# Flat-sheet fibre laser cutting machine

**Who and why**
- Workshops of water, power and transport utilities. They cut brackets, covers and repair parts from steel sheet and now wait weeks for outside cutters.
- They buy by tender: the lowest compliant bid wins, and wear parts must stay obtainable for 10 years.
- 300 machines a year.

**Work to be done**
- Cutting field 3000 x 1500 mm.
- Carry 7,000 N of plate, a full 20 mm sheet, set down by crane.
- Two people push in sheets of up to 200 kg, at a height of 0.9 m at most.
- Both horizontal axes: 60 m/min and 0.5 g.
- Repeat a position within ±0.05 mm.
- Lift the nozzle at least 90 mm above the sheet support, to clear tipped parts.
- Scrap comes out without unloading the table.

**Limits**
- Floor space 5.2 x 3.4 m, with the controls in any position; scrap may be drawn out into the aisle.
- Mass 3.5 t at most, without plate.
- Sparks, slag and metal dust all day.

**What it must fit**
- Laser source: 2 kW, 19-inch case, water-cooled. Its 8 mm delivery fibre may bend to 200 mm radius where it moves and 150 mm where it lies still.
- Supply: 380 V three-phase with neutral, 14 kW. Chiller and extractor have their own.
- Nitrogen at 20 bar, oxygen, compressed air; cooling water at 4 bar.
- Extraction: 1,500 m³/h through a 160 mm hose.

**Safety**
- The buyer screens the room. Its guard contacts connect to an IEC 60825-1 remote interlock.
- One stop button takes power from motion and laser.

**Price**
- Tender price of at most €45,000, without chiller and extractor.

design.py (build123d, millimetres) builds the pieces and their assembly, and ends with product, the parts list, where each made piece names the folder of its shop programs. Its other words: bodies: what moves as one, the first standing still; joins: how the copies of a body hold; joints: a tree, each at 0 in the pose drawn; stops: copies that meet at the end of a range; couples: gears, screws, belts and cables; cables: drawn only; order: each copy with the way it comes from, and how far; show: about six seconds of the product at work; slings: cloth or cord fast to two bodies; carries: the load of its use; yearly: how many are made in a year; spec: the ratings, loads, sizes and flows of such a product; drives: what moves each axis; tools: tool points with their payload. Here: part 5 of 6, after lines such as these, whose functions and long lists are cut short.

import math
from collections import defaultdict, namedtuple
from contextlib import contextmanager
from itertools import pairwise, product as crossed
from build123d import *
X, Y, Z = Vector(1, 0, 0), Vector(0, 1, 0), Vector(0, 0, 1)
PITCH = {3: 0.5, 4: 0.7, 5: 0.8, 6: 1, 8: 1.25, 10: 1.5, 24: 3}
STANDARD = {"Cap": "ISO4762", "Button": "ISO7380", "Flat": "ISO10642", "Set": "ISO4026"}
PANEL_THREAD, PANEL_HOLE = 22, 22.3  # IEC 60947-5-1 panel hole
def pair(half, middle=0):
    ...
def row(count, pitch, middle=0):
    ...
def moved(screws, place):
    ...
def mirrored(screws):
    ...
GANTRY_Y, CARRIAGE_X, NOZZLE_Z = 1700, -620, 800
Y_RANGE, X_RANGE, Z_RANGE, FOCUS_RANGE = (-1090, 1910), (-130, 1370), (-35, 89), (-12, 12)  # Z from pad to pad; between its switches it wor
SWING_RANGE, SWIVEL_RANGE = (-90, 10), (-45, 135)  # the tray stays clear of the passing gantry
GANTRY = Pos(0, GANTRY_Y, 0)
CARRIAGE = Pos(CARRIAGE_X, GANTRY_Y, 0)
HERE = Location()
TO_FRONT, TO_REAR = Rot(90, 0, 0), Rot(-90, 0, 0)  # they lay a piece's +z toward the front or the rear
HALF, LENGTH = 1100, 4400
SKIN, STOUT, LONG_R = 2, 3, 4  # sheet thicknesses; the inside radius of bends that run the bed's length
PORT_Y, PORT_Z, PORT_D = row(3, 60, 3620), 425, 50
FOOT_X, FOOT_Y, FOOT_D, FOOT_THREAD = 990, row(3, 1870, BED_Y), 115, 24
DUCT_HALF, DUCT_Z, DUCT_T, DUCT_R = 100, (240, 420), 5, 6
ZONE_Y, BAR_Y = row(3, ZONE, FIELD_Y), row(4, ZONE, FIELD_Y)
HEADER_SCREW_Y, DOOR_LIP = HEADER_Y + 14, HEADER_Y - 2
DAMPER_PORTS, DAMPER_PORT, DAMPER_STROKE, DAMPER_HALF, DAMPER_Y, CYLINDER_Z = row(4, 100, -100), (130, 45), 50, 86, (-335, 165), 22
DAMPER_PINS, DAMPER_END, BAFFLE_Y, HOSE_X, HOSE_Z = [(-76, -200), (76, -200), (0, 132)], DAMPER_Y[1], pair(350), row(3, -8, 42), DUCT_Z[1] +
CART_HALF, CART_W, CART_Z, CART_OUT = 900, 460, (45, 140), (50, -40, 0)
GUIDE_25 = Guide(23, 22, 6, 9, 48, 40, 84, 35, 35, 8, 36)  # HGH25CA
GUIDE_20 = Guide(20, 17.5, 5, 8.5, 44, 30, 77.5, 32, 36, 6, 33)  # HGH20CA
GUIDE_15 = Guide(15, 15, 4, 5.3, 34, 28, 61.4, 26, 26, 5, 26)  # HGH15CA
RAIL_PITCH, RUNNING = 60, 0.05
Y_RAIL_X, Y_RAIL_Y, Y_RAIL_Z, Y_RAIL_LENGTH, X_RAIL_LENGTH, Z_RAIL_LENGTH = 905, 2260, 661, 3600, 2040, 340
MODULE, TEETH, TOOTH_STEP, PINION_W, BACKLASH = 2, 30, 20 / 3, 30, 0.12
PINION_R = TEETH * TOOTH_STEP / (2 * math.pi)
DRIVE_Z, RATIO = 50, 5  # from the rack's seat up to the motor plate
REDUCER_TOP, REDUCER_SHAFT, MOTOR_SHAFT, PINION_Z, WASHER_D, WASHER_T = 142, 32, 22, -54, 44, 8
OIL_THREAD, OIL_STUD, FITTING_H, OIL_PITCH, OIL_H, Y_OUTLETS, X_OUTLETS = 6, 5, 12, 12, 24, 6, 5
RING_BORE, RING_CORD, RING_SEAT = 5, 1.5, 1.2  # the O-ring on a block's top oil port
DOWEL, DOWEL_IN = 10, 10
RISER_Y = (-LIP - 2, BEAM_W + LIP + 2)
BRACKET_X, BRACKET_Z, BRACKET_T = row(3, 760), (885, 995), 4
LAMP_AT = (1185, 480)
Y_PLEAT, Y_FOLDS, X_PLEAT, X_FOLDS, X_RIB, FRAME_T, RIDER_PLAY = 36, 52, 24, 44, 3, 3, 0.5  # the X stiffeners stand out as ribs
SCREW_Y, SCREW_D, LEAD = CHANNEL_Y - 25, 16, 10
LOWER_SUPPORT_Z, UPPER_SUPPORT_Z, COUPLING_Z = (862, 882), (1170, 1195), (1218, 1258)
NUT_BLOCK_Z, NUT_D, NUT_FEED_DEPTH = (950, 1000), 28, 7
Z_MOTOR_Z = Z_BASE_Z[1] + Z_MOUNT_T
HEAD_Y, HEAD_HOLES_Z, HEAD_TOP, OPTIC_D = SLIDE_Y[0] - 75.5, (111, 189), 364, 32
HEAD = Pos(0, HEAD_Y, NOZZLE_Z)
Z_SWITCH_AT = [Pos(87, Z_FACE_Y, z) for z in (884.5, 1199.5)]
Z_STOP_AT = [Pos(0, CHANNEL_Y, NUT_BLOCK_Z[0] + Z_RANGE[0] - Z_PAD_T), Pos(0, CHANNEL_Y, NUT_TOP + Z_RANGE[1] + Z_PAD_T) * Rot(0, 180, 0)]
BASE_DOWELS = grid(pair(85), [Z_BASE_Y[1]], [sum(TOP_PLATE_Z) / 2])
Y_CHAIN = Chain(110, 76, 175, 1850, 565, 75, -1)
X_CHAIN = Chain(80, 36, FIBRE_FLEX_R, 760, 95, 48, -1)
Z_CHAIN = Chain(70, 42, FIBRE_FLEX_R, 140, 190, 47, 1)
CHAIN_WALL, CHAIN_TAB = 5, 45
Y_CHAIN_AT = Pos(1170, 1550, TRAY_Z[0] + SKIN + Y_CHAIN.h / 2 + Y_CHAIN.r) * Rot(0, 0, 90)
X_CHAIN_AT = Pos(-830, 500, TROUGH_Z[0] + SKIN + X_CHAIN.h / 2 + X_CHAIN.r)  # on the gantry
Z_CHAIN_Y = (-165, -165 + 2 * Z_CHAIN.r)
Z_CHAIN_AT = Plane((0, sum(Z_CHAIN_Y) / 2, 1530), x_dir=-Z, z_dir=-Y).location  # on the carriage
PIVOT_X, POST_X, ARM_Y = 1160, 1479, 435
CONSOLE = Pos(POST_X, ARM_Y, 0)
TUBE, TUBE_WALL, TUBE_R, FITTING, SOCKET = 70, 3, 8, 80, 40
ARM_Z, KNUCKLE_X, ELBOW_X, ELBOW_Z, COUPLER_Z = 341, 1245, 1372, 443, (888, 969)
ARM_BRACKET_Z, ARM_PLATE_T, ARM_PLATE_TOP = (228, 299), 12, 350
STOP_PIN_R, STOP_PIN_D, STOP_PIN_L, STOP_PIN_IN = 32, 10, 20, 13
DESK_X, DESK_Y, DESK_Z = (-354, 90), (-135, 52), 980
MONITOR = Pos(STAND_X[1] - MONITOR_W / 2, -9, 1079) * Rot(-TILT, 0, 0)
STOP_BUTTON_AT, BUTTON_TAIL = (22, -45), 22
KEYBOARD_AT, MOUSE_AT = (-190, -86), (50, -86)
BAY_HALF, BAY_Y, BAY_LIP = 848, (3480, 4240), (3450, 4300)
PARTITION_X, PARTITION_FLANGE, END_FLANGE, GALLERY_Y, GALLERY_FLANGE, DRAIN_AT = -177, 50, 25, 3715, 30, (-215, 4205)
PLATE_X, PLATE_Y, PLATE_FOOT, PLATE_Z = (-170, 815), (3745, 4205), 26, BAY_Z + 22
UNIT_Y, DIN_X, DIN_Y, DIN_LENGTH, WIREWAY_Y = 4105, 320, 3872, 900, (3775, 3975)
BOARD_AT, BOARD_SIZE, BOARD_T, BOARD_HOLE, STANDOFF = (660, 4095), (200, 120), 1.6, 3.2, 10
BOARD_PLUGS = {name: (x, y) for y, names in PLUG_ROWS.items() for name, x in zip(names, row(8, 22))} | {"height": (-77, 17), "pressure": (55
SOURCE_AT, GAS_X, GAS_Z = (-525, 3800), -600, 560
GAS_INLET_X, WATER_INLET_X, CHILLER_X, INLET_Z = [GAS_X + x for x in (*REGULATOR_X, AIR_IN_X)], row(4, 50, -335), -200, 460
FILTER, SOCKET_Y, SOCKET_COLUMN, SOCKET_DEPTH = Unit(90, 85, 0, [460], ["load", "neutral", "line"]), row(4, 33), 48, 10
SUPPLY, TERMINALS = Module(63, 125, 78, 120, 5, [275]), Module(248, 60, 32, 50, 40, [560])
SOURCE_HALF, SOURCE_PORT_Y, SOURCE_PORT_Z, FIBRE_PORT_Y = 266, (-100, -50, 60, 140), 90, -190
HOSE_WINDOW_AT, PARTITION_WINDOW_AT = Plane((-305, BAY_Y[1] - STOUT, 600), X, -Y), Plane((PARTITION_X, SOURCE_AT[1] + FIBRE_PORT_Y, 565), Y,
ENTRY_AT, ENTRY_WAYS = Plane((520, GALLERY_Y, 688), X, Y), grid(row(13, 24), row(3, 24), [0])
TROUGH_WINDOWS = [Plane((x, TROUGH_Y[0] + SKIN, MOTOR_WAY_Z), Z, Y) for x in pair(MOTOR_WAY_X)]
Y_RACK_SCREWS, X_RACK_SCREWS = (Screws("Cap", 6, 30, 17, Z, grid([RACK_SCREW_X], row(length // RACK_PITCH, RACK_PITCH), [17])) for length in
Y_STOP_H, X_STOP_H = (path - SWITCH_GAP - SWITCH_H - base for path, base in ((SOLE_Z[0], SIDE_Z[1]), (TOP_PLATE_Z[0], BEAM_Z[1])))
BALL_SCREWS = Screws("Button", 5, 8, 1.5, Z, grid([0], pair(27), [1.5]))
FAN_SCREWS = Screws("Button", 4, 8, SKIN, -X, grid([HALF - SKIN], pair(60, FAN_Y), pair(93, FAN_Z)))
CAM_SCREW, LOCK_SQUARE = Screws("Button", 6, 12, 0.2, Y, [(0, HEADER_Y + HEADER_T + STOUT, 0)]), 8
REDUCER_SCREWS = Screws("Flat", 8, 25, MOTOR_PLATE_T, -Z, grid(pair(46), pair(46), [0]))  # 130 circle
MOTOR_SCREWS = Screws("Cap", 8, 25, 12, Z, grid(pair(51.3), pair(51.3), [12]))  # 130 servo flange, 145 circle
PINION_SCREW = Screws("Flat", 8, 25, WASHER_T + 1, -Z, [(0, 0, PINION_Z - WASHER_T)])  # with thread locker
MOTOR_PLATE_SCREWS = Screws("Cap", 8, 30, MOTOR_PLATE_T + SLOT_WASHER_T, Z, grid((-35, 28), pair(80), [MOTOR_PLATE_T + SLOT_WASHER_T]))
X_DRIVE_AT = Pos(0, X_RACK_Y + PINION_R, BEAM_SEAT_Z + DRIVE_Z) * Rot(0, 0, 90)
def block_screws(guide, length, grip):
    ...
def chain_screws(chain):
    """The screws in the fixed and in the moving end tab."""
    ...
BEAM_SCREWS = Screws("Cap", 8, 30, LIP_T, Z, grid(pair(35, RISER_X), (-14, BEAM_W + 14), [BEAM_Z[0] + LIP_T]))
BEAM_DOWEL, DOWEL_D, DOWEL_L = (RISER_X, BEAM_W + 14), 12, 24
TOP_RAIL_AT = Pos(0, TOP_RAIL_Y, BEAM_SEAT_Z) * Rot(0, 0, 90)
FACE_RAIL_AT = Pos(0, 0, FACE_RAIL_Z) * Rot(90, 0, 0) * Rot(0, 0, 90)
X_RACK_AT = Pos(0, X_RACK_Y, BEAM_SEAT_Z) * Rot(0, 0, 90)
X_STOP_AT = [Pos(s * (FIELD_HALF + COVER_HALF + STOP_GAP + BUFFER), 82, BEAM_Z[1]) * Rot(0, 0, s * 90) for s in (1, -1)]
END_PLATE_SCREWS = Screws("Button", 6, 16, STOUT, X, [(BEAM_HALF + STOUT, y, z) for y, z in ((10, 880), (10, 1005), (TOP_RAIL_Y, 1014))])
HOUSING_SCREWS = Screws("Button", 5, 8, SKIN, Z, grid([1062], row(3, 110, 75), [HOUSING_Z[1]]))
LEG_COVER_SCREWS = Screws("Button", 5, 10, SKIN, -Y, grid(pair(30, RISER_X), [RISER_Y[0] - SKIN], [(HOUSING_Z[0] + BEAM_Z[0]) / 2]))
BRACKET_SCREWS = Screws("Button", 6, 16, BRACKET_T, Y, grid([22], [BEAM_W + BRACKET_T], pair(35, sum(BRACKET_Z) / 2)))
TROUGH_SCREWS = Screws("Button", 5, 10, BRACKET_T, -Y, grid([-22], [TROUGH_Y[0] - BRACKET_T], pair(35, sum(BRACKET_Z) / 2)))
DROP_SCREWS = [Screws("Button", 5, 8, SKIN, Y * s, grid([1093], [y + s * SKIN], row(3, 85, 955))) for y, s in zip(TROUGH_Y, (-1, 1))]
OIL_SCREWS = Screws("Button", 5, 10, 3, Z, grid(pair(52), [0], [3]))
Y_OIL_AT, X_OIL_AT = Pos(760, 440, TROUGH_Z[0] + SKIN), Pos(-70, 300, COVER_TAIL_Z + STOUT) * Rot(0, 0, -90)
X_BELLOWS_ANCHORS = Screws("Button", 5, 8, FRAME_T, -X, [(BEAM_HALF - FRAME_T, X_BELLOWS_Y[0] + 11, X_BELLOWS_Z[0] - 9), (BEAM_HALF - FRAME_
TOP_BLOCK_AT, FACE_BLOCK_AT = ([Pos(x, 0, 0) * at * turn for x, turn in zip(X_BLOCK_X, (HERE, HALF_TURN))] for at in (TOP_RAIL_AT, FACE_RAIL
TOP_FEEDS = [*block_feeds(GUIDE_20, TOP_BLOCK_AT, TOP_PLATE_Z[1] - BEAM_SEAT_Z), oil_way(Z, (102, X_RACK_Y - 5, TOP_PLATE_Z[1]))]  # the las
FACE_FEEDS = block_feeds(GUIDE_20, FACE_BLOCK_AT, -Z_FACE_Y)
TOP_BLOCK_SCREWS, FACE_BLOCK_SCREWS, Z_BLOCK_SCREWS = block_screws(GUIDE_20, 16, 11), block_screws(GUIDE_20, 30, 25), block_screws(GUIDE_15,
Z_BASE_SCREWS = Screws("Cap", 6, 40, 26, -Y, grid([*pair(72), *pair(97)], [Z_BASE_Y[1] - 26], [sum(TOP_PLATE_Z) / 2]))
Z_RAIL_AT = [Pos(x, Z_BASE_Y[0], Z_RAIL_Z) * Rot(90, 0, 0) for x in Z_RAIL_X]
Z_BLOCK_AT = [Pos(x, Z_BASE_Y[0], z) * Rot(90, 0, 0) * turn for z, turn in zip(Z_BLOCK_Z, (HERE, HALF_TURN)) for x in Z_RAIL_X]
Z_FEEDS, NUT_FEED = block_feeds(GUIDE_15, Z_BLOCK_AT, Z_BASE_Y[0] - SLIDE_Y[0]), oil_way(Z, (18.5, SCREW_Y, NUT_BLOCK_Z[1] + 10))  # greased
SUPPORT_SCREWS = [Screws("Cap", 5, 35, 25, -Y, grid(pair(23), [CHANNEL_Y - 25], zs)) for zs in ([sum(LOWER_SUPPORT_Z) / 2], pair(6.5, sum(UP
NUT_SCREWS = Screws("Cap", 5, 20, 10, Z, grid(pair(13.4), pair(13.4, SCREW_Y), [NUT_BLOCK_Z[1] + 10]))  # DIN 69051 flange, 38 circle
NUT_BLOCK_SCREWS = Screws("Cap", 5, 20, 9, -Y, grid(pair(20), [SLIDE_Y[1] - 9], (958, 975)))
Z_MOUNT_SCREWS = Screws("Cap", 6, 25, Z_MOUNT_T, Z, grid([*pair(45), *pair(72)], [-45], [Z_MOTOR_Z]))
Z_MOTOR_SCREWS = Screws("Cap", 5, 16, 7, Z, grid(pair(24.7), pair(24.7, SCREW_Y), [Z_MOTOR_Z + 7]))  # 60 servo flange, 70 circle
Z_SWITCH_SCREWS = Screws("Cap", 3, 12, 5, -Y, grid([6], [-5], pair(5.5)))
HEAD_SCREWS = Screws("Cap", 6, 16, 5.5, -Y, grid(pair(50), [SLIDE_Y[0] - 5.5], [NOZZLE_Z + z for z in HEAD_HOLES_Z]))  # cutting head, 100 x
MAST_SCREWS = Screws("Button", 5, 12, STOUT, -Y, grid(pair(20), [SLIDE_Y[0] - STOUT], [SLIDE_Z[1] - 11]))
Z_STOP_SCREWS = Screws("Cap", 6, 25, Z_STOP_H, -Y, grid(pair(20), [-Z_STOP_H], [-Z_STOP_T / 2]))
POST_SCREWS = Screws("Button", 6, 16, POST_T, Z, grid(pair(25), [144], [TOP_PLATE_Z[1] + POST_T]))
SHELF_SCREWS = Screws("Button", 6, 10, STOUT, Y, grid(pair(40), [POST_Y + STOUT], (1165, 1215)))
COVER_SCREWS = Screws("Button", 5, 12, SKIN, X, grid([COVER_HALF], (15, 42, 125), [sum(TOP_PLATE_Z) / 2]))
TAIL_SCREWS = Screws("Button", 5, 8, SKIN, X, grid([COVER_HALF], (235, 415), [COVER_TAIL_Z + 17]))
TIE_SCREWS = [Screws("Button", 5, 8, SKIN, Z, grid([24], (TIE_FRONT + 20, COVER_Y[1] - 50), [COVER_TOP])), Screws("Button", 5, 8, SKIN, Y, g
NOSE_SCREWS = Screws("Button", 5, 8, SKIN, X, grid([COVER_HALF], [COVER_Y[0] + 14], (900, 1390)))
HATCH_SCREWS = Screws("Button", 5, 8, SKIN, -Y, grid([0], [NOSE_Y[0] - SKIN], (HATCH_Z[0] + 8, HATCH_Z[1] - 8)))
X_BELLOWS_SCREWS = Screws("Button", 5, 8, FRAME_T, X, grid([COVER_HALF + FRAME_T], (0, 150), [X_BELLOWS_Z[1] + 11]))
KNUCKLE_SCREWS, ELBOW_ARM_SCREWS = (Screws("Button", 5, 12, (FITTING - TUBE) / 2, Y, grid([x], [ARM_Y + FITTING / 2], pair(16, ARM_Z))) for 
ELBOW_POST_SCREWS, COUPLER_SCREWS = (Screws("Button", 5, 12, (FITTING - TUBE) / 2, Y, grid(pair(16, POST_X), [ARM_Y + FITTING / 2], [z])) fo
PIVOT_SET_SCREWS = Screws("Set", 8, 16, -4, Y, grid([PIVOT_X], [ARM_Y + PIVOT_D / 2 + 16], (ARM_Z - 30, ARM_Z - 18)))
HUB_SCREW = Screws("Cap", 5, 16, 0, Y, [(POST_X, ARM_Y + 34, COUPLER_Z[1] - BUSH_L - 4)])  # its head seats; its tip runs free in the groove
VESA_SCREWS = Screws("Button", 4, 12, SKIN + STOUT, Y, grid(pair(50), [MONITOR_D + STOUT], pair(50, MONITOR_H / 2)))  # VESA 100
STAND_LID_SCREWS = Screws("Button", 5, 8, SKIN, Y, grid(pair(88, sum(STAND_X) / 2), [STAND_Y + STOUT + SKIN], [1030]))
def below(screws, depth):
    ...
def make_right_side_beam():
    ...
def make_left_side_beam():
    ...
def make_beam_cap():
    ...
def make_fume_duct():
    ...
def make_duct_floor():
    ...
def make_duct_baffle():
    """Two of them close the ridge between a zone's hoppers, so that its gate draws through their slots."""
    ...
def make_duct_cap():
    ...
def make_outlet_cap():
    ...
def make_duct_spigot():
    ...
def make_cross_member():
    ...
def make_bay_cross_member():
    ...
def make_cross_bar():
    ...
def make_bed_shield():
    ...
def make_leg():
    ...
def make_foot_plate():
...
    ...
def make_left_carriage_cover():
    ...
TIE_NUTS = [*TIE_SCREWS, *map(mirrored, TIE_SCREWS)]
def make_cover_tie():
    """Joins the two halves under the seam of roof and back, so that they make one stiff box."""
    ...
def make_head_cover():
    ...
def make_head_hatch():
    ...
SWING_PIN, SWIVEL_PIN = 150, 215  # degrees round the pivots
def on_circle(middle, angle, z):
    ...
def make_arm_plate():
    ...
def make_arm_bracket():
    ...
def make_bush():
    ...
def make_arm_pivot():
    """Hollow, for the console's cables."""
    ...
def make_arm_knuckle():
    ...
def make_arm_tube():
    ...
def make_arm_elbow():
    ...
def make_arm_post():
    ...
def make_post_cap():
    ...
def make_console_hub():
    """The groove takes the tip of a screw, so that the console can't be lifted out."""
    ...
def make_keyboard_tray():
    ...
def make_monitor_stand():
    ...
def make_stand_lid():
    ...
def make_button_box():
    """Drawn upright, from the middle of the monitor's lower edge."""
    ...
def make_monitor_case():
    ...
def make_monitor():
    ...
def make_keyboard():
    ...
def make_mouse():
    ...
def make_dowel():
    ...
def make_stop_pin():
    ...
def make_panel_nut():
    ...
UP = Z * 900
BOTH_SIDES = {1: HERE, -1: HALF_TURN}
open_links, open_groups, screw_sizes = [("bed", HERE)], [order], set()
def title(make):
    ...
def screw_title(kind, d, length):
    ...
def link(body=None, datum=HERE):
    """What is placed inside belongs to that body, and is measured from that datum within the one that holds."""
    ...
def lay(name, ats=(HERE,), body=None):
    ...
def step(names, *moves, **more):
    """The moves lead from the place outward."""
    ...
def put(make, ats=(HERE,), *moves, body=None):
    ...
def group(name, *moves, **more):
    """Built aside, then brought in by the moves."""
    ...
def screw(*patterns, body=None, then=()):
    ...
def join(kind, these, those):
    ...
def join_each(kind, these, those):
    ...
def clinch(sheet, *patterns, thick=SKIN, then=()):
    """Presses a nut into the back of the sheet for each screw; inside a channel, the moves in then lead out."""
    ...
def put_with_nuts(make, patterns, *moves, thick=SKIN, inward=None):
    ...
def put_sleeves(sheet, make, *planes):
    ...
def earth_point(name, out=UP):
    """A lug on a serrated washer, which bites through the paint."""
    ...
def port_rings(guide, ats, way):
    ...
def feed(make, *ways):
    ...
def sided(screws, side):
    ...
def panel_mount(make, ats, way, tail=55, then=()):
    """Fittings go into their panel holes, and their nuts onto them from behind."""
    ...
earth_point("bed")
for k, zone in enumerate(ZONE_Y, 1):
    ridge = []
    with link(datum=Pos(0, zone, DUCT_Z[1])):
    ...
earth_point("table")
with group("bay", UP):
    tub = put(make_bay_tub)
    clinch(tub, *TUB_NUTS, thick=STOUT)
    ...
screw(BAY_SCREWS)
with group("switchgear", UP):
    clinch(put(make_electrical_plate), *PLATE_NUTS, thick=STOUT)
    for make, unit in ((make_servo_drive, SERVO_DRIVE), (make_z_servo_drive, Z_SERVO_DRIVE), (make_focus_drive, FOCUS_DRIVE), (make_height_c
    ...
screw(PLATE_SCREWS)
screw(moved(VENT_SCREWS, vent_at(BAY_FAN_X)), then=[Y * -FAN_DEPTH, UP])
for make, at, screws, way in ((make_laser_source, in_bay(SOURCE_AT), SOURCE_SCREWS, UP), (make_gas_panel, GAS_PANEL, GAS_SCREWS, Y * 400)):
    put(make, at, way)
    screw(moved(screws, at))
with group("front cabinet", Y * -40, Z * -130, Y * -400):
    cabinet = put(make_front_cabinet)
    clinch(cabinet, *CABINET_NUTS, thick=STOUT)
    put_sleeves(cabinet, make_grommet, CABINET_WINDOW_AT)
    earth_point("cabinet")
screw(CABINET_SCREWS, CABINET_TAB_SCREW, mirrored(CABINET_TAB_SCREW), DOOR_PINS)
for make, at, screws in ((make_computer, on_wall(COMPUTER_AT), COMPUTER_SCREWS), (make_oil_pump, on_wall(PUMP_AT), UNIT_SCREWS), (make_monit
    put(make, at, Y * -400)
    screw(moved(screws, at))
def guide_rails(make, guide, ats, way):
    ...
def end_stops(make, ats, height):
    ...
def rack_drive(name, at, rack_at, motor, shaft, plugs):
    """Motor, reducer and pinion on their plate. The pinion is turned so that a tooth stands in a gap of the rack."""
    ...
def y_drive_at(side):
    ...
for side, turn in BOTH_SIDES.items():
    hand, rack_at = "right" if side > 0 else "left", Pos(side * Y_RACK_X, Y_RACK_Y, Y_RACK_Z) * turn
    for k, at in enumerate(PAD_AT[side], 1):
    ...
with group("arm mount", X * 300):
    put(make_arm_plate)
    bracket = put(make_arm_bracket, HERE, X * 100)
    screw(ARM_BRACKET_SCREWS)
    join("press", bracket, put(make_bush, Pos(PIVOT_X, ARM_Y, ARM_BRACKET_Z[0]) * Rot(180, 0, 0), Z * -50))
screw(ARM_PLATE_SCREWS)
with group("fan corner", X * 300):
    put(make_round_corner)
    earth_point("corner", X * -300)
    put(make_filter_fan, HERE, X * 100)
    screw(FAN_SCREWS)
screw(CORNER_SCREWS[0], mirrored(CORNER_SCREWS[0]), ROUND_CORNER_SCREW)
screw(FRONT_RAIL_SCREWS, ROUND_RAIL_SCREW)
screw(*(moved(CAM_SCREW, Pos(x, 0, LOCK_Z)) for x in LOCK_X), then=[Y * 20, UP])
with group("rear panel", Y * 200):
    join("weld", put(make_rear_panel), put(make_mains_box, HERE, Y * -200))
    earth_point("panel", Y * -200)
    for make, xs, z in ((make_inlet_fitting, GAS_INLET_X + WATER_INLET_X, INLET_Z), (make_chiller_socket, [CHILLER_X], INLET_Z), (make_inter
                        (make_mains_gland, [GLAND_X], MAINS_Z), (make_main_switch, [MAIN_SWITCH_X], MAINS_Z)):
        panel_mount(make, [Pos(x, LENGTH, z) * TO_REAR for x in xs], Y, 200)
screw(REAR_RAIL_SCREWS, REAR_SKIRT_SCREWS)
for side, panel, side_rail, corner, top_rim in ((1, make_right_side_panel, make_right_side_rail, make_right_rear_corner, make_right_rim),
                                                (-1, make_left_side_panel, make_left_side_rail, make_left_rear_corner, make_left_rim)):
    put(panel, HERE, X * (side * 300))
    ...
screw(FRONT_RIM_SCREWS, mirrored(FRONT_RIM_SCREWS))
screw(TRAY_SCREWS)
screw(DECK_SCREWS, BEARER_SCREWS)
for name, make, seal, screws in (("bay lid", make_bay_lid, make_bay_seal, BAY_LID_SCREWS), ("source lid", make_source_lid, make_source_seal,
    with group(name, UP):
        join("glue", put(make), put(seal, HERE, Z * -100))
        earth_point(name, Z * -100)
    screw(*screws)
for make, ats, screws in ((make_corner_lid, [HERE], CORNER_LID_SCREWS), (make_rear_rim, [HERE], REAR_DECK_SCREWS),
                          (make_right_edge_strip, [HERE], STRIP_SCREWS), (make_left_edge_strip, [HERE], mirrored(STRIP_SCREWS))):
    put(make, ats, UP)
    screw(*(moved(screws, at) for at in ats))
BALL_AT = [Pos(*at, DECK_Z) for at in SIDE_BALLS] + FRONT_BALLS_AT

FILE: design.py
put(make_ball_unit, BALL_AT, UP)
screw(*(moved(BALL_SCREWS, at) for at in BALL_AT))

# ---------------------------------------------------------------- beam, carriage and head
with link("gantry", GANTRY):
    put(make_beam, HERE, UP)
    screw(BEAM_SCREWS, mirrored(BEAM_SCREWS))
    guide_rails(make_x_rail, GUIDE_20, [TOP_RAIL_AT], UP)
    guide_rails(make_x_rail, GUIDE_20, [FACE_RAIL_AT], Y * -100)
    put(make_x_rack, X_RACK_AT, UP)
    screw(moved(X_RACK_SCREWS, X_RACK_AT))
with link("carriage", CARRIAGE):
    for at in TOP_BLOCK_AT[::-1] + FACE_BLOCK_AT[::-1]:
        put(make_x_block, at, X * -700)
    port_rings(GUIDE_20, TOP_BLOCK_AT, Z)
    port_rings(GUIDE_20, FACE_BLOCK_AT, -Y)
    join("press", put(make_carriage_plate, HERE, UP), put(make_dowel, [Pos(p) * Pos(0, DOWEL_IN, 0) * TO_FRONT for p in BASE_DOWELS], Y * -100))
    feed(make_oil_fitting, *TOP_FEEDS)
    screw(*(moved(TOP_BLOCK_SCREWS, at) for at in TOP_BLOCK_AT))
    rack_drive("X", X_DRIVE_AT, GANTRY * X_RACK_AT, make_x_motor, make_x_rotor, 0)
    put(make_z_base, HERE, Y * -100)
    screw(Z_BASE_SCREWS, *(moved(FACE_BLOCK_SCREWS, at) for at in FACE_BLOCK_AT))
    feed(make_oil_fitting, *FACE_FEEDS)
    guide_rails(make_z_rail, GUIDE_15, Z_RAIL_AT, Y * -100)
    for k in (0, 2):
        put(make_z_block, Z_BLOCK_AT[k:k + 2], UP, body="slide")
    join_each("glue", put(make_z_stop, Z_STOP_AT, Y * -100), put(make_z_pad, Z_STOP_AT, Y * -100))
    screw(*(moved(Z_STOP_SCREWS, at) for at in Z_STOP_AT))
    put(make_z_switch, Z_SWITCH_AT, Y * -100)
    screw(*(moved(Z_SWITCH_SCREWS, at) for at in Z_SWITCH_AT))
    SCREW_AXIS = Pos(0, SCREW_Y, 0)
    with group("ball screw", Y * -100):
        step(lay("Ball screw", SCREW_AXIS, "Z screw") + lay("Ball nut", HERE, "slide"))
        put(make_nut_block, HERE, Z * -200, body="slide")
        screw(NUT_SCREWS, body="slide")
        with link("slide"):
            feed(make_grease_nipple, NUT_FEED)
        put(make_lower_support, HERE, Z * -100)
        put(make_upper_support, HERE, Z * 100)
        put(make_screw_lock_nut, Pos(0, SCREW_Y, UPPER_SUPPORT_Z[1] + RUNNING), Z * 100, body="Z screw")
        put(make_coupling, SCREW_AXIS, Z * 100, body="Z screw")
        screw(moved(COUPLING_SCREWS[0], SCREW_AXIS), body="Z screw")
    screw(*SUPPORT_SCREWS)
    put(make_z_motor_mount, HERE, UP)
    screw(Z_MOUNT_SCREWS)
    step(lay("Z motor", Pos(0, SCREW_Y, Z_MOTOR_Z)) + lay("Z rotor", Pos(0, SCREW_Y, Z_MOTOR_Z), "Z screw"), UP)
    screw(Z_MOTOR_SCREWS)
    screw(moved(COUPLING_SCREWS[1], SCREW_AXIS), body="Z screw")
    put(make_chain_post, HERE, Y * 200)
    screw(POST_SCREWS)
with link("slide", CARRIAGE):
    port_rings(GUIDE_15, Z_BLOCK_AT, -Y)
    put(make_z_slide, HERE, Y * -100)
    feed(make_grease_nipple, *Z_FEEDS)
    earth_point("slide", Y * -100)
    screw(NUT_BLOCK_SCREWS, *(moved(Z_BLOCK_SCREWS, at) for at in Z_BLOCK_AT))
    put_with_nuts(make_chain_mast, MAST_NUTS, Y * -100, thick=STOUT)
    screw(MAST_SCREWS)
    with link(datum=HEAD):
        head = lay("Head body")
        step(head + lay("Head window", [Pos(0, 0, z) for z in WINDOW_Z]) + lay("Collimator", Pos(0, 0, COLLIMATOR_Z)) + lay("Focus cell", Pos(0, 0, FOCUS_Z), "focus cell")
             + lay("Ceramic ring") + lay("Nozzle"), Y * -200)
        fibre_plug = put(make_fibre_plug, HERE, UP)
        join("clamp", fibre_plug, head)  # the socket's bayonet ring locks it
        # The ports' collets grip the stems all round
        join("press", fibre_plug, put(make_hose_elbow, Pos(PLUG_HOSE_X, 0, PLUG_PORT_Z[0]), X * 50))
        join("press", head, put(make_hose_adapter, Pos(HEAD_PORT_X, *HEAD_PORTS[1]), Z * 50))
        put(make_preamplifier, HERE, X * -50)
        screw(PREAMP_SCREWS)
    screw(HEAD_SCREWS)

# ---------------------------------------------------------------- chains and covers of the gantry
with link("gantry", GANTRY):
    end_stops(make_x_stop, X_STOP_AT, X_STOP_H)
    put(make_trough_bracket, [Pos(x, 0, 0) for x in BRACKET_X], Y * 300)
    screw(*(moved(BRACKET_SCREWS, Pos(x, 0, 0)) for x in BRACKET_X))
    with group("trough", Y * 300):
        trough = put(make_chain_trough)
        clinch(trough, *TROUGH_WALL_NUTS, *TROUGH_FLOOR_NUTS)
        put_sleeves(trough, make_cable_sleeve, *TROUGH_WINDOWS)
        trough_back = put(make_trough_back, HERE, Y * 100)
        clinch(trough_back, DROP_SCREWS[1], then=[UP])
        join("weld", trough, trough_back)
        earth_point("trough")
        put(make_oil_distributor, Y_OIL_AT, UP)
        screw(moved(OIL_SCREWS, Y_OIL_AT))
    screw(*(moved(TROUGH_SCREWS, Pos(x, 0, 0)) for x in BRACKET_X))
CHAINS = [("Y chain run", "Y chain loop", Y_CHAIN, Y_CHAIN_AT, "bed", "gantry"), ("X chain run", "X chain loop", X_CHAIN, GANTRY * X_CHAIN_AT, "gantry", "carriage"),
          ("Z chain bracket", "Z chain loop", Z_CHAIN, CARRIAGE * Z_CHAIN_AT, "carriage", "slide")]
for still, loop, chain, at, fixed, moving in CHAINS:
    step(lay(still, at, fixed) + lay(loop, at, moving), UP)
    screw(moved(chain_screws(chain)[0], at), body=fixed)
with link("gantry", GANTRY):
    with group("drop box", X * 300):
        join("weld", put(make_drop_box), put(make_drop_box_back, HERE, Y * 100))
        earth_point("drop box", X * -300)
        panel_mount(make_signal_lamp, [Pos(*LAMP_AT, DROP_TOP)], Z)
    screw(*DROP_SCREWS)
with link("carriage", CARRIAGE):
    with group("chain shelf", X * 300):
        shelf = put(make_chain_shelf)
        clinch(shelf, SEAT_NUTS, thick=STOUT, then=[X * 300])
        clinch(shelf, SHELF_NUTS, thick=STOUT)
        clinch(shelf, TAIL_SCREWS, mirrored(TAIL_SCREWS), thick=STOUT, then=[UP])
    screw(SHELF_SCREWS)
    put(make_carriage_distributor, X_OIL_AT, UP)
    screw(moved(OIL_SCREWS, X_OIL_AT))
for _, _, chain, at, _, moving in CHAINS:
    screw(moved(chain_screws(chain)[1], at), body=moving)
with link("carriage", CARRIAGE):
    with group("right carriage cover", X * 60, UP):
        clinch(put(make_cover_tie), *TIE_NUTS)
        clinch(put(make_right_carriage_cover, HERE, X * 100), X_BELLOWS_SCREWS)
        screw(*TIE_SCREWS)
    put_with_nuts(make_left_carriage_cover, [mirrored(X_BELLOWS_SCREWS)], X * -60, UP)
    screw(*map(mirrored, TIE_SCREWS), TAIL_SCREWS, mirrored(TAIL_SCREWS))
    put_with_nuts(make_head_cover, [NOSE_SCREWS, mirrored(NOSE_SCREWS), HATCH_SCREWS], Y * -300, inward=Y * 2)
    put(make_head_hatch, HERE, Y * -100)
    screw(COVER_SCREWS, mirrored(COVER_SCREWS), NOSE_SCREWS, mirrored(NOSE_SCREWS), HATCH_SCREWS)
for side, beam_end, bellows, housing in ((1, make_right_beam_end, make_right_bellows, make_right_housing), (-1, make_left_beam_end, make_left_bellows, make_left_housing)):
    with link("gantry", GANTRY):
        put(bellows, HERE, UP, body="carriage")
        put_with_nuts(beam_end, [sided(HOUSING_SCREWS, side), sided(X_BELLOWS_ANCHORS, side)], UP, thick=STOUT)
        screw(sided(END_PLATE_SCREWS, side), sided(X_BELLOWS_ANCHORS, side))
        put(make_leg_cover, Pos(0, RISER_Y[0] - SKIN / 2, 0) * BOTH_SIDES[side], Y * -100)
        screw(sided(LEG_COVER_SCREWS, side))
        put(housing, HERE, UP)
        screw(sided(HOUSING_SCREWS, side))
    screw(moved(sided(X_BELLOWS_SCREWS, side), CARRIAGE), body="carriage")

# ---------------------------------------------------------------- swing arm and console
join("press", bracket, put(make_bush, Pos(PIVOT_X, ARM_Y, ARM_BRACKET_Z[1]), Z * 50) + put(make_stop_pin, Pos(on_circle(PIVOT_X, SWING_PIN, ARM_BRACKET_Z[1] - STOP_PIN_IN)), Z * 50))
with link("arm"):
    with group("arm", UP):
        put(make_arm_knuckle)
        clinch(put(make_arm_tube, HERE, X * 100), KNUCKLE_SCREWS, ELBOW_ARM_SCREWS, thick=TUBE_WALL, then=[X * 300])
        put(make_arm_elbow, HERE, X * 100)
        clinch(put(make_arm_post, HERE, Z * 100), ELBOW_POST_SCREWS, COUPLER_SCREWS, thick=TUBE_WALL, then=[UP])
        cap = put(make_post_cap, HERE, Z * 100)
        join("press", cap, put(make_bush, Pos(POST_X, ARM_Y, COUPLER_Z[1]), Z * 50))
        screw(KNUCKLE_SCREWS, ELBOW_ARM_SCREWS, ELBOW_POST_SCREWS, COUPLER_SCREWS)
    put(make_arm_pivot, Pos(PIVOT_X, ARM_Y, 0), Z * -110)
    screw(PIVOT_SET_SCREWS)
with link("console", CONSOLE):
    with group("console", UP):
        tray = put(make_keyboard_tray)
        hub, stand = put(make_console_hub, HERE, Z * -50), put(make_monitor_stand, HERE, UP)
        join("weld", tray, hub + stand)
        clinch(stand, STAND_LID_SCREWS, thick=STOUT)
        join("weld", stand, put(make_button_box, MONITOR, Y * -200))
        join("weld", hub, put(make_stop_pin, Pos(Vector(on_circle(POST_X, SWIVEL_PIN, DESK_Z - STOUT - STOP_PIN_L)) - CONSOLE.position), Z * -50))
        FACING = (MONITOR * Pos(-Y)).position - MONITOR.position
        panel_mount(make_stop_button, [MONITOR * Pos(STOP_BUTTON_AT[0], 0, STOP_BUTTON_AT[1]) * TO_FRONT], FACING, BUTTON_TAIL, [(MONITOR * Pos(UP)).position - MONITOR.position])
        put(make_monitor_case, MONITOR, FACING * 100)
        put(make_monitor, MONITOR, FACING * 100)
        screw(moved(VESA_SCREWS, MONITOR))
        put(make_stand_lid, HERE, Y * 50)
        screw(STAND_LID_SCREWS)
    join("rests", put(make_keyboard, Pos(*KEYBOARD_AT, DESK_Z), Y * -200) + put(make_mouse, Pos(*MOUSE_AT, DESK_Z), Y * -200), tray)
screw(HUB_SCREW, body="arm")

# ================================================================ materials and finishes
WHITE, TEAL, GREY, DARK, BLACK = "#f2f2f2 paint", "#17465a paint", "#a8aaac paint", "#3c3d3f paint", "#1c1c1e paint"
MILD, SHEET, ALLOY, EXTRUDED = "mild steel S235", "steel DC01", "aluminium 6061-T6", "aluminium 6063-T6"

MADE = [
    (MILD, BLACK, [make_right_side_beam, make_left_side_beam, make_beam_cap, make_fume_duct, make_duct_floor, make_duct_baffle, make_duct_cap, make_outlet_cap, make_duct_spigot, make_cross_member,
                   make_bay_cross_member, make_cross_bar, make_bed_shield, make_leg, make_foot_plate, make_rail_pad, make_side_rib, make_front_rib, make_rear_rib, make_header,
                   make_inner_hopper_half, make_outer_hopper_half, make_hopper_hanger, make_scrap_cart, make_arm_plate, make_right_sole_plate,
                   make_left_sole_plate, make_right_beam_end, make_left_beam_end, make_trough_bracket, make_chain_mast,
                   make_chain_post, make_chain_shelf, make_bellows_track, make_deck_bearer, make_cable_trunk]),
    (MILD, "#4a4a4c steel", [make_slat, make_slat_tie, make_ridge_hood, make_hood_saddle]),
    (MILD, DARK, [make_right_edge_strip, make_left_edge_strip]),
    (MILD, GREY, [make_front_deck, make_front_cabinet, make_bay_tub, make_bay_end_wall, make_source_end_wall, make_bay_partition, make_gallery_wall]),
    (MILD, "zinc steel", [make_damper, make_lock_cam, make_electrical_plate, make_motor_plate, make_draw_bar, make_z_stop]),
    (MILD, WHITE, [make_keyboard_tray, make_monitor_stand, make_console_hub, make_mains_box]),
    ("steel C45", "blackened steel", [make_pinion_washer, make_arm_pivot]),
    (SHEET, WHITE, [make_right_side_panel, make_left_side_panel, make_right_rim, make_left_rim, make_round_corner, make_corner_rim, make_corner_lid, make_front_door, make_rear_panel,
                    make_rear_rim, make_chain_tray, make_right_carriage_cover, make_left_carriage_cover, make_cover_tie, make_head_cover, make_stand_lid, make_button_box, make_monitor_case]),
    (SHEET, TEAL, [make_right_side_rail, make_left_side_rail, make_front_rail, make_rear_rail, make_front_corner, make_right_rear_corner, make_left_rear_corner, make_right_housing,
                   make_left_housing, make_drop_box, make_drop_box_back, make_head_hatch]),
    (SHEET, DARK, [make_bay_lid, make_source_lid, make_chain_trough, make_trough_back]),
    (SHEET, BLACK, [make_spark_guard, make_leg_cover]),
    (EXTRUDED, "aluminium", [make_beam]),
    (EXTRUDED, WHITE, [make_arm_tube, make_arm_post]),
    (ALLOY, "aluminium", [make_carriage_plate, make_z_base, make_z_slide, make_z_motor_mount, make_nut_block, make_y_stop, make_x_stop]),
    (ALLOY, BLACK, [make_riser, make_arm_bracket, make_arm_knuckle, make_arm_elbow, make_post_cap]),
    ("FR4", "green", [make_relay_board]),
]


def thread(d, start, end, male=True, pitch=None):
    return {"male": male, "d": d, "pitch": pitch or PITCH[d], "from": list(start), "to": list(end)}


def stud(d, low, high=0, pitch=None):
    return [thread(d, (0, 0, high), (0, 0, low), pitch=pitch)]


def tapped(screws, depth):
    return [thread(screws.d, a, b, False) for a, b in zip(below(screws, screws.grip), below(screws, screws.grip + depth))]


def panel_thread(tail):
    return stud(PANEL_THREAD, -tail, pitch=1)


REDUCER = "planetary reducer 115, 5:1, 130 N m, backlash under 3 arcmin"
Y_MOTOR, X_MOTOR = "AC servo motor 130, 380 V, 1.5 kW, 7.2 N m, absolute encoder", "AC servo motor 130, 380 V, 1 kW, 4.8 N m, absolute encoder"
Z_MOTOR, BALL_SCREW = "AC servo motor 60, 400 W, 1.27 N m, with brake and encoder", "ball screw SFU1610 with nut"
CYLINDER, CUTTING_HEAD = "air cylinder 16 x 50, double acting, 6 bar", "cutting head BM111 with focus servo motor, 3 kW, QBH"
Y_CHAIN_SIZE, X_CHAIN_SIZE, Z_CHAIN_SIZE = (f"enclosed drag chain {c.h - 2 * CHAIN_WALL} x {c.w - 2 * CHAIN_WALL} R{c.r} with snap-open lids, dividers, separators, end brackets and strain relief" for c in (Y_CHAIN, X_CHAIN, Z_CHAIN))
STEEL, CASE, PLASTIC, LINKS = ("steel", "steel"), ("aluminium", "black paint"), ("PA6", "light grey plastic"), ("PA6-GF30", "#232325 plastic")
RUBBER = ("rubber", "black rubber")
# What it is sold as, grams, material, finish, threads
BOUGHT = {
    make_levelling_foot: ("levelling foot M24 x 120, base 115", 2400, "steel", "black paint", stud(FOOT_THREAD, 56, 160)),
    make_shoulder_screw: ("shoulder screw DIN 923 M5 x 4", 4, *STEEL, stud(5, -7)),
    make_cylinder_barrel: (CYLINDER, 260, "aluminium", "aluminium"),
    make_cylinder_rod: (CYLINDER, 35, *STEEL, [thread(6, (0, DAMPER_END, CYLINDER_Z), (0, DAMPER_END - 11, CYLINDER_Z))]),
    make_ball_unit: ("flanged ball transfer unit CY-25A", 180, "steel", "chrome"),
    make_castor: ("swivel castor 40, stem M6", 90, "PA6", "black plastic", stud(6, CART_Z[0], CART_Z[0] + 8)),
    make_filter_fan: ("filter fan 200, IP54, 230 V 25 W", 1100, "ABS", "#dcdcd8 plastic", tapped(FAN_SCREWS, 9)),
    make_exhaust_filter: ("exhaust filter 200, IP54", 300, "ABS", "#dcdcd8 plastic", tapped(FAN_SCREWS, 9)),
    make_door_lock: ("quarter-turn lock 22, square 8", 60, "zinc", "chrome", panel_thread(DOOR_LIP) + tapped(moved(CAM_SCREW, TO_REAR), 14)),
    make_panel_nut: ("panel nut M22 x 1", 8, "brass", "nickel", [thread(PANEL_THREAD, (0, 0, 0), (0, 0, 5), False, 1)]),
    make_inlet_fitting: ("bulkhead hose coupling M22", 120, "brass", "brass", panel_thread(22)),
    make_mains_gland: ("cable gland M22 with cord clamp", 25, "PA6", "black plastic", panel_thread(12)),
    make_chiller_socket: ("panel socket M22, 4 poles, for the chiller's flow and temperature contacts", 30, "brass", "nickel", panel_thread(22)),
    make_interlock_socket: ("panel socket M22, 5 poles, keyed, for both guard contacts of the screened work area", 30, "brass", "nickel", panel_thread(22)),
    make_main_switch: ("main isolator switch, 3 poles and neutral, 400 V 63 A, with terminal shrouds", 130, "PA6", "red plastic", panel_thread(12)),
    make_stop_button: ("emergency stop button 22, two NC contacts, 24 V", 45, "PA6", "#d81e28 plastic", panel_thread(12)),
    make_station_socket: ("panel socket M22, 8 poles, keyed, with the control box that plugs into it on 15 m of cable: start, reset and emergency stop", 30, "brass", "nickel", panel_thread(22)),
    make_signal_lamp: ("LED signal lamp 24 V 2 W", 70, "PC", "#35d02b plastic", panel_thread(12)),
    make_servo_drive: ("servo drive 380 V 1.5 kW, 17 A peak, with safe torque off, overtravel inputs, dynamic brake and braking resistor", 2200, "aluminium", "#2e3033 plastic"),
    make_z_servo_drive: ("servo drive 230 V 400 W, 9 A peak, with +-10 V speed input, encoder output, safe torque off and brake relay", 1200, "aluminium", "#2e3033 plastic"),
    make_focus_drive: ("servo drive 24 V 50 W for the head's focus motor, with limit inputs", 450, "aluminium", "#2e3033 plastic"),
    make_height_controller: ("capacitive height controller BCS100, 24 V", 800, *CASE),
    make_preamplifier: ("preamplifier of the BCS100, with SMA input and four-pole M12 output", 80, "aluminium", "aluminium"),
    make_mains_filter: ("mains filter, three phases and neutral, 400 V 40 A", 1500, "steel", "zinc steel"),
    make_earth_lug: ("ring lug M6 for the earth wire, 6 mm2", 2, "copper", "nickel"),
    make_serrated_washer: ("serrated lock washer DIN 6798 A 6.4", 0.5, "steel", "zinc steel"),
    make_top_hat_rail: ("DIN rail 35 x 7.5", 310, "steel", "zinc steel"),
    make_wireway: ("slotted wiring duct 40 x 60", 150, "PVC", "grey plastic"),
    make_breaker: ("circuit breaker, 3 poles, 400 V C16", 340, *PLASTIC),
    make_control_breaker: ("circuit breaker, 3 poles, 400 V C6", 340, *PLASTIC),
    make_contactor: ("contactor 400 V 25 A, coil 24 V, with mirror contact", 380, *PLASTIC),
    make_safety_relay: ("safety relay 24 V, two channels, monitored reset, five safety contacts of 6 A and one signal contact", 320, "PA6", "yellow plastic"),
    make_power_supply: ("power supply 230 V to 24 V 10 A", 950, "aluminium", "aluminium"),
    make_terminal_strip: ("40 terminal blocks 4 mm2 with neutral and earth terminals", 480, *PLASTIC),
    make_board_pillar: ("hexagon pillar M3 x 10", 2, "brass", "brass", stud(3, -5) + [thread(3, (0, 0, STANDOFF), (0, 0, STANDOFF - 6), False)]),
    make_laser_source: ("fibre laser source 2 kW, 380 V 6.5 kW, water cooled", 45000, *CASE),
    make_gas_panel: ("valve manifold with regulators, five solenoid valves 24 V, a proportional valve, a dump valve 24 V for the dampers' air, and check valves for oxygen and nitrogen", 4400, "aluminium", "aluminium"),
    make_computer: ("industrial computer 230 V 90 W with motion control card", 3800, *CASE),
    make_monitor_supply: ("enclosed power supply 230 V to 12 V 3 A, short-circuit proof", 320, "aluminium", "aluminium"),
    make_oil_pump: ("automatic lubrication pump 2 l, 230 V 28 W", 2600, "PC", "#d8c890 plastic"),
    make_oil_distributor: (f"metering oil distributor, {Y_OUTLETS} outlets, with through port", 130, "brass", "brass"),
    make_carriage_distributor: (f"metering oil distributor, {X_OUTLETS} outlets", 120, "brass", "brass"),
    make_oil_fitting: ("compression fitting M6 for 4 mm oil tube", 5, "brass", "brass", stud(OIL_THREAD, -OIL_STUD)),
    make_grease_nipple: ("grease nipple DIN 71412 A M6", 3, "steel", "zinc steel", stud(OIL_THREAD, -OIL_STUD)),
    make_pad_grout: ("steel-filled epoxy grout, poured", 900, "epoxy", "#55575a plastic"),
    make_cable_sleeve: ("rubber edge sleeve 110 x 56", 9, *RUBBER),
    make_hose_sleeve: ("rubber edge sleeve 140 x 140", 14, *RUBBER),
    make_beam_sleeve: ("flanged rubber sleeve 50 x 200", 70, *RUBBER),
    make_trunk_sleeve: ("rubber edge sleeve 96 x 56", 12, *RUBBER),
    make_notch_trim: ("rubber edge trim for 3 mm sheet", 8, *RUBBER),
    make_cable_entry: ("split cable entry plate 330 x 84, 39 ways, IP54", 380, *RUBBER),
    make_bay_seal: ("self-adhesive EPDM foam strip 22 x 3, 4.7 m", 45, *RUBBER),
    make_source_seal: ("self-adhesive EPDM foam strip 22 x 3, 2.9 m", 28, *RUBBER),
    make_mains_seal: ("self-adhesive EPDM foam strip 13 x 3", 4, *RUBBER),
    make_air_sleeve: ("oval silicone grommet 28 x 12", 2, "silicone", "black rubber"),
    make_tray_sleeve: ("rubber edge sleeve 174 x 50", 12, *RUBBER),
    make_grommet: ("open rubber grommet 50", 4, *RUBBER),
    make_y_rail: ("profile rail HGR25 x 3600", 11560, *STEEL),
    make_x_rail: ("profile rail HGR20 x 2040", 4510, *STEEL),
    make_z_rail: ("profile rail HGR15 x 340", 490, *STEEL),
    make_y_block: ("linear guide block HGH25CA with top oil port", 510, *STEEL, tapped(block_screws(GUIDE_25, 0, 0), GUIDE_25.depth)),
    make_x_block: ("linear guide block HGH20CA with top oil port", 300, *STEEL, tapped(block_screws(GUIDE_20, 0, 0), GUIDE_20.depth)),
    make_z_block: ("linear guide block HGH15CA with top oil port", 180, *STEEL, tapped(block_screws(GUIDE_15, 0, 0), GUIDE_15.depth)),
    make_y_rack: ("helical rack module 2, 24 x 24, 2 x 1600, hardened and ground, drilled to order", 12800, *STEEL),
    make_x_rack: ("helical rack module 2, 24 x 24 x 1800, hardened and ground, drilled to order", 7200, *STEEL),
    make_pinion: ("helical pinion module 2, 30 teeth, bore 32, hardened and ground", 540, *STEEL),
    make_pinion_key: ("parallel key DIN 6885 10 x 8 x 25", 14, *STEEL),
    make_reducer_housing: (REDUCER, 4200, "aluminium", "aluminium", tapped(REDUCER_SCREWS, 17) + tapped(moved(MOTOR_SCREWS, Pos(0, 0, REDUCER_TOP)), 17)),
    make_reducer_output: (REDUCER, 2000, *STEEL, tapped(PINION_SCREW, 20)),
    make_reducer_input: (REDUCER, 450, *STEEL),
    make_y_motor: (Y_MOTOR, 6000, *CASE),
    make_y_rotor: (Y_MOTOR, 2600, *STEEL),
    make_x_motor: (X_MOTOR, 5000, *CASE),
    make_x_rotor: (X_MOTOR, 2200, *STEEL),
    make_z_motor: (Z_MOTOR, 1300, *CASE),
    make_z_rotor: (Z_MOTOR, 500, *STEEL),
    make_buffer: ("hard rubber buffer 25 x 30, stud M6", 26, *RUBBER, stud(6, -12)),
    make_door_seal: ("self-adhesive EPDM foam strip 12 x 3", 10, *RUBBER),
    make_z_pad: ("self-adhesive rubber pad 50 x 12 x 4", 3, *RUBBER),
    make_limit_switch: ("inductive limit switch 32 x 20 x 8, senses 5 mm on all metals, 24 V, NC", 25, "zinc", "nickel"),
    make_z_switch: ("inductive limit switch SN04, 24 V, NC", 20, "PA6", "#e8a020 plastic"),
    make_ball_screw: (BALL_SCREW, 480, *STEEL, stud(JOURNALS[1], UPPER_SUPPORT_Z[1], COUPLING_Z[0], 1)),
    make_ball_nut: (BALL_SCREW, 220, *STEEL, tapped(NUT_FEED, NUT_FEED_DEPTH)),
    make_lower_support: ("bearing support BF12", 230, "steel", "blackened steel"),
    make_upper_support: ("bearing support BK12", 330, "steel", "blackened steel"),
    make_screw_lock_nut: ("lock nut M12 x 1 of the BK12", 25, "steel", "blackened steel", [thread(JOURNALS[1], (0, 0, 0), (0, 0, LOCK_NUT_H), False, 1)]),
    make_coupling: ("disc coupling 32 x 40, bores 10 and 14", 70, "aluminium", "aluminium", [t for s in COUPLING_SCREWS for t in tapped(s, 9)]),
    make_head_body: (CUTTING_HEAD, 3200, "aluminium", "aluminium", tapped(PREAMP_SCREWS, PREAMP_THREAD)),
    make_head_window: (CUTTING_HEAD, 7, "glass", "clear"),
    make_collimator: (CUTTING_HEAD, 14, "glass", "clear"),
    make_focus_cell: (CUTTING_HEAD, 25, "glass", "clear"),
    make_ceramic_ring: (CUTTING_HEAD, 14, "ceramic", "white plastic"),
    make_nozzle: (CUTTING_HEAD, 22, "copper", "copper"),
    make_fibre_plug: ("water-cooled QBH fibre plug with bayonet clamp", 260, "stainless steel", "stainless steel"),
    make_hose_adapter: ("push-in adapter, stem 6 to tube 8", 6, "PA6", "black plastic"),
    make_hose_elbow: ("push-in elbow, long stem 6 to tube 8", 8, "PA6", "black plastic"),
    **{make: (f"way bellows 208 x 45, {Y_FOLDS} folds, with end frames, {title(make).lower()}", 1400, "fabric", "black fabric")
       for make in (make_right_front_bellows, make_right_rear_bellows, make_left_front_bellows, make_left_rear_bellows)},
    **{make: (f"beam bellows 260 x 220, {X_FOLDS} folds, with end frames, {title(make).lower()}", 1900, "fabric", "black fabric") for make in (make_right_bellows, make_left_bellows)},
    make_y_chain_run: (Y_CHAIN_SIZE, 4650, *LINKS),
    make_y_chain_loop: (Y_CHAIN_SIZE, 2700, *LINKS, tapped(chain_screws(Y_CHAIN)[1], CHAIN_WALL)),
    make_x_chain_run: (X_CHAIN_SIZE, 1000, *LINKS),
    make_x_chain_loop: (X_CHAIN_SIZE, 770, *LINKS),
    make_z_chain_bracket: (Z_CHAIN_SIZE, 30, *LINKS),
    make_z_chain_loop: (Z_CHAIN_SIZE, 1130, *LINKS),
    make_bush: ("flanged plain bush 40 x 44 x 30", 75, "bronze", "bronze"),
    make_monitor: ("LCD monitor 21.5 inch, 12 V 20 W, VESA 100", 3000, "glass", "#2a2a2c plastic", tapped(VESA_SCREWS, 9)),
    make_keyboard: ("wireless keyboard", 350, "ABS", "black plastic"),
    make_mouse: ("wireless mouse", 80, "ABS", "black plastic"),
}

pieces = {title(make): {"folder": make.__name__.removeprefix("make_"), "material": material, "finish": finish} for material, finish, makes in MADE for make in makes}
for make, (sold_as, grams, material, finish, *threads) in BOUGHT.items():
    pieces[title(make)] = {"bought": sold_as, "grams": grams, "material": material, "finish": finish} | ({"threads": threads[0]} if threads else {})
pieces |= {screw_title(*size): {"bought": f"{STANDARD[size[0]]} M{size[1]}x{size[2]}"} for size in sorted(screw_sizes)}
pieces |= {"Foot nut": {"bought": f"ISO4032 M{FOOT_THREAD}", "finish": "blackened steel"}, "Beam dowel": {"bought": f"ISO2338 {DOWEL_D}x{DOWEL_L}"},
           "Stop pin": {"bought": f"ISO2338 {STOP_PIN_D}x{STOP_PIN_L}"}, "Plain nut": {"bought": "ISO4032 M6"}, "Slot washer": {"bought": f"ISO7089 M{MOTOR_PLATE_SCREWS.d}"},
           "Dowel": {"bought": f"ISO2338 {DOWEL}x{2 * DOWEL_IN}"}, "Port ring": {"bought": f"ORING {RING_BORE}x{RING_CORD}", "material": "rubber NBR"},
           "Clinch nut": {"bought": "CLINCH M5"}, "Large clinch nut": {"bought": "CLINCH M6"}}

# ================================================================ axes
Y_MOTOR_NM, X_MOTOR_NM, Z_MOTOR_NM, OVERLOAD, EFFICIENCY = 7.2, 4.8, 1.27, 3, 0.92
PINION_TURN = 360 / (TEETH * TOOTH_STEP)  # degrees a millimetre


def joint(name, kind, on, moves, at, axis, span=None, **more):
    return {"name": name, "type": kind, "on": on, "moves": moves, "at": list(at), "axis": list(axis)} | ({"range": list(span)} if span else {}) | more


def drive(name, by, newtons, speed, **more):
    return {"joint": name, "by": by, "rated": round(newtons), "peak": round(newtons * OVERLOAD), "speed": speed} | more


def rack_force(torque):
    return torque * RATIO * EFFICIENCY * 1000 / PINION_R


NOZZLE = (CARRIAGE * HEAD).position
joints = [joint("Y", "slide", "bed", "gantry", (Y_RAIL_X, GANTRY_Y, Y_RAIL_Z), Y, Y_RANGE),
          joint("X", "slide", "gantry", "carriage", (CARRIAGE * TOP_RAIL_AT).position, X, X_RANGE),
          joint("Z", "slide", "carriage", "slide", (CARRIAGE * Z_RAIL_AT[0]).position, Z, Z_RANGE),
          joint("focus", "slide", "slide", "focus cell", NOZZLE + Z * FOCUS_Z, Z, FOCUS_RANGE),
          joint("Z screw", "hinge", "carriage", "Z screw", (CARRIAGE * SCREW_AXIS).position + Z * UPPER_SUPPORT_Z[0], Z),
          # Arm and console are turned by hand, and stay by the friction of their bushes
          joint("swing", "hinge", "bed", "arm", (PIVOT_X, ARM_Y, ARM_BRACKET_Z[1]), Z, SWING_RANGE, holds_by="hand"),
          joint("swivel", "hinge", "arm", "console", (POST_X, ARM_Y, COUPLER_Z[1]), Z, SWIVEL_RANGE, holds_by="hand")]
couples = [{"follows": "Z screw", "drive": "Z", "ratio": -360 / LEAD, "between": ["Ball screw-1", "Ball nut-1"], "unit": True}]
drives = [drive("Y", ["Y motor-1", "Y rotor-1"], 2 * rack_force(Y_MOTOR_NM), 1000),  # both motors together, one at each end of the beam
          drive("X", ["X motor-1", "X rotor-1"], rack_force(X_MOTOR_NM), 1000),
          drive("Z", ["Z motor-1", "Z rotor-1"], Z_MOTOR_NM * EFFICIENCY * 2000 * math.pi / LEAD, 500, brake=True),
          drive("focus", ["Head body-1", "Focus cell-1"], 10, 100)]
RACK_DRIVES = [("right", "gantry", "Y", GANTRY * y_drive_at(1), 1, "Y rack-1"), ("left", "gantry", "Y", GANTRY * y_drive_at(-1), -1, "Y rack-2"), ("X", "carriage", "X", CARRIAGE * X_DRIVE_AT, -1, "X rack-1")]
for k, (name, carrier, axis, at, way, track) in enumerate(RACK_DRIVES, 1):
    joints += [joint(f"{name} {part}", "hinge", carrier, f"{name} {part}", at.position + Z * z, Z) for part, z in (("pinion", 0), ("rotor", REDUCER_TOP))]
    couples += [{"follows": f"{name} pinion", "drive": axis, "ratio": way * PINION_TURN, "between": [f"Pinion-{k}", track]},
                {"follows": f"{name} rotor", "drive": axis, "ratio": way * PINION_TURN * RATIO, "between": [f"Reducer input-{k}", f"Reducer housing-{k}"], "unit": True}]  # through reducer and pinion

for k, zone in enumerate(ZONE_Y, 1):
    joints += [joint(f"damper {k}", "slide", "bed", f"damper {k}", (0, zone, DUCT_Z[1]), Y, (0, DAMPER_STROKE)),
               joint(f"cart {k}", "slide", "bed", f"cart {k}", (0, zone, CART_Z[0]), X, (0, 2 * HALF), loose=True)]  # it rolls out on its castors
    drives.append({"joint": f"damper {k}", "by": [f"Cylinder barrel-{k}", f"Cylinder rod-{k}"], "rated": 100, "peak": 120, "speed": 200})

# ================================================================ cables and hoses
DATUM = {"bed": HERE, "arm": HERE, "gantry": GANTRY, "carriage": CARRIAGE, "slide": CARRIAGE, "console": CONSOLE}
POWER, ENCODER, SIGNAL, EARTH, FIBRE, WATER, OIL, GAS, MAINS = (f"{colour} rubber" for colour in (
    "#e06a10", "#8a8c90", "#55575a", "#9acd32", "#f0c818", "#2a66c8", "#d8c890", "#303034", "#202022"))
LEFT_LANES = [(432, 985), (449, 1022), (456, 1035)]
cables = []


def on(body, *points):
    """Corners of a run, from the datum of its body; a fourth number is the corner's radius."""
    return [(body, DATUM[body].position + Vector(tuple(p)[:3]), (*p, 0)[3]) for p in points]


def cable(d, finish, *runs):
    """Joins the runs, and rounds each corner to its own radius, or else to 3.2 diameters."""
    marks, through = [mark for run in runs for mark in run], []
    ways = [(b[1] - a[1]).normalized() for a, b in pairwise(marks)]
    for (body, at, r), before, after in zip(marks, [ways[0], *ways], [*ways, ways[-1]]):
        reach = (r or 3.2 * d) * math.tan(math.radians(before.get_angle(after)) / 2)
        for point, way in ((at - before * reach, before), (at + after * reach, after)):
            if not through or (point - Vector(through[-1][1])).length > 1:
                through.append([body, [round(c, 1) for c in point], [round(c, 3) for c in way]])
    cables.append({"d": d, "finish": finish, "through": through})


def in_chain(chain, at, fixed, moving, lane):
    """A lane lies across the chain and off its middle line; a third number is where it lies across at the moving end."""
    start, end, r = lane[0], lane[2] if len(lane) > 2 else lane[0], chain.r + lane[1]
    corners = ((fixed, chain.fixed, start, -r, 0), (fixed, -r, start, -r, r), (moving, -r, end, r, r), (moving, chain.moving, end, r, 0))
    return [(body, (at * Pos(x, y, z)).position, radius) for body, x, y, z, radius in corners]


def pole(module, k, number, side):
    return module.xs[k] + row(module.poles, module.width / module.poles)[number], DIN_Y + side * (module.depth / 2 - 8), PLATE_Z + module.shoulder


def terminal(number, side):
    return pole(TERMINALS, 0, number, side)


def socket(unit, name, k=0, x=0):
    """The named socket of the k-th unit of that kind; x sets two cables side by side in it."""
    across_it, y = socket_spots(unit)[name]
    return unit.xs[k] + across_it + x, UNIT_Y + y, PLATE_Z + unit.height - SOCKET_DEPTH


def board_plug(name):
    return tuple(BOARD.position + (*BOARD_PLUGS[name], BOARD_T))


def gas_port(x, height=20, side=-1):
    """On the upper side of the gas panel, or on its underside."""
    return tuple((GAS_PANEL * Pos(x, 25 * side, height)).position)


def source_port(y):
    return tuple(in_bay(SOURCE_AT).position + (SOURCE_HALF + 20, y, SOURCE_PORT_Z))


def rise(start, level):
    return [start, (*start[:2], level)]


def in_duct(d, finish, start, end, duct):
    """From one terminal to another by way of a wiring duct."""
    floor, y = PLATE_Z + 12 + len(cables) % 3 * 8, WIREWAY_Y[duct] + (len(cables) % 3 - 1) * 10
    ends = [[*rise(t, max(t[2] + 14 + 3.2 * d, PLATE_Z + 70 + 3.2 * d)), (t[0], y, max(t[2] + 14 + 3.2 * d, PLATE_Z + 70 + 3.2 * d)), (t[0], y, floor)] for t in (start, end)]
    cable(d, finish, on("bed", *ends[0], *ends[1][::-1]))


def overhead(d, finish, start, end, level):
    cable(d, finish, on("bed", *start, *rise(end, level)[::-1]))


def leave(start, d):
    """From a terminal of the switchgear through the next free way of the entry plate, into the gallery."""
    x, _, z = ENTRY_AT.from_local_coords(ENTRY_WAYS[len(entered)])
    entered.append(d)
    return [*rise(start, z), (x, GALLERY_Y + 55, z), (x, GALLERY_Y - 60, z)]


def past_source(lane):
    """From behind the bay over the source into the gallery."""
    column, layer = divmod(lane, 3)
    x, y, z = row(5, 22, HOSE_WINDOW_AT.origin.X)[column], row(5, 22, PARTITION_WINDOW_AT.origin.Y)[column], row(3, 14, 606)[layer]
    return [(x, BAY_Y[1] + 60, z), (x, y, z), (PARTITION_X + 60, y, z)]


def from_inlet(x, lane, z=INLET_Z):
    return [(x, LENGTH - 22, z), (x, BAY_Y[1] + 70, z), *past_source(lane)]


def from_gas_panel(port, lane):
    run, level = past_source(lane), 690 + 4 * lane
    return [*rise(port, level), (*run[0][:2], level), *run]


def to_gantry(start, lane):
    """From the gallery down to a port in the side beam, and through tray and Y chain up into the drop box. The first column is the fibre's alone."""
    column, layer = divmod(lane, 3)
    across_it, level = Y_COLUMNS[column], row(3, 12)[layer]
    spot = Rot(360 / 7 * column, 0, 0) * Pos(0, 0, PORT_RING * (column < 7))
    y, z, x = PORT_Y[2 - layer] + spot.position.Y, PORT_Z + spot.position.Z, Y_CHAIN_AT.position.X - across_it
    run, drop = in_chain(Y_CHAIN, Y_CHAIN_AT, "bed", "gantry", (across_it, level)), 778 + 6 * column
    up = (470 if column == 1 else 525) + level  # the column beside the fibre rises before the fibre leans over it
    return (on("bed", *start, (drop, y, 570), (drop, y, z), (x, y, z), (x, run[0][1].Y + 55, run[0][1].Z)) + run
            + on("gantry", (x, up, run[-1][1].Z), (x, up, 880 + 12 * column)))


def to_carriage(run, lane):
    """Along the trough and through the X chain."""
    column, layer = divmod(lane, 2)
    chain = in_chain(X_CHAIN, GANTRY * X_CHAIN_AT, "gantry", "carriage", (row(7, 9, -3)[column], pair(6)[layer]))
    (_, y, z), (_, y_end, z_end) = run[-1][1] - GANTRY.position, chain[0][1] - GANTRY.position
    return run + on("gantry", (600, y, z), (100, y_end, z_end)) + chain


def on_shelf(run):
    return tuple(run[-1][1] - CARRIAGE.position)[1:]


def to_slide(run, lane):
    """Over the shelf and through the Z chain."""
    (y, z), (x, off) = on_shelf(run), lane
    return (run + on("carriage", (x, y, z), (x, Z_CHAIN_Y[1] + off, z, 100)) + in_chain(Z_CHAIN, CARRIAGE * Z_CHAIN_AT, "carriage", "slide", lane)
            + on("slide", (x, Z_CHAIN_Y[0] - off, 1310)))


def to_port(side, y, z):
    """Down beside the head to one of its ports."""
    x, y = side * HEAD_PORT_X, HEAD_Y + y
    return on("slide", (x, min(y, Z_CHAIN_Y[0]), 1240), (x, y, 1150), (x, y, NOZZLE_Z + z))
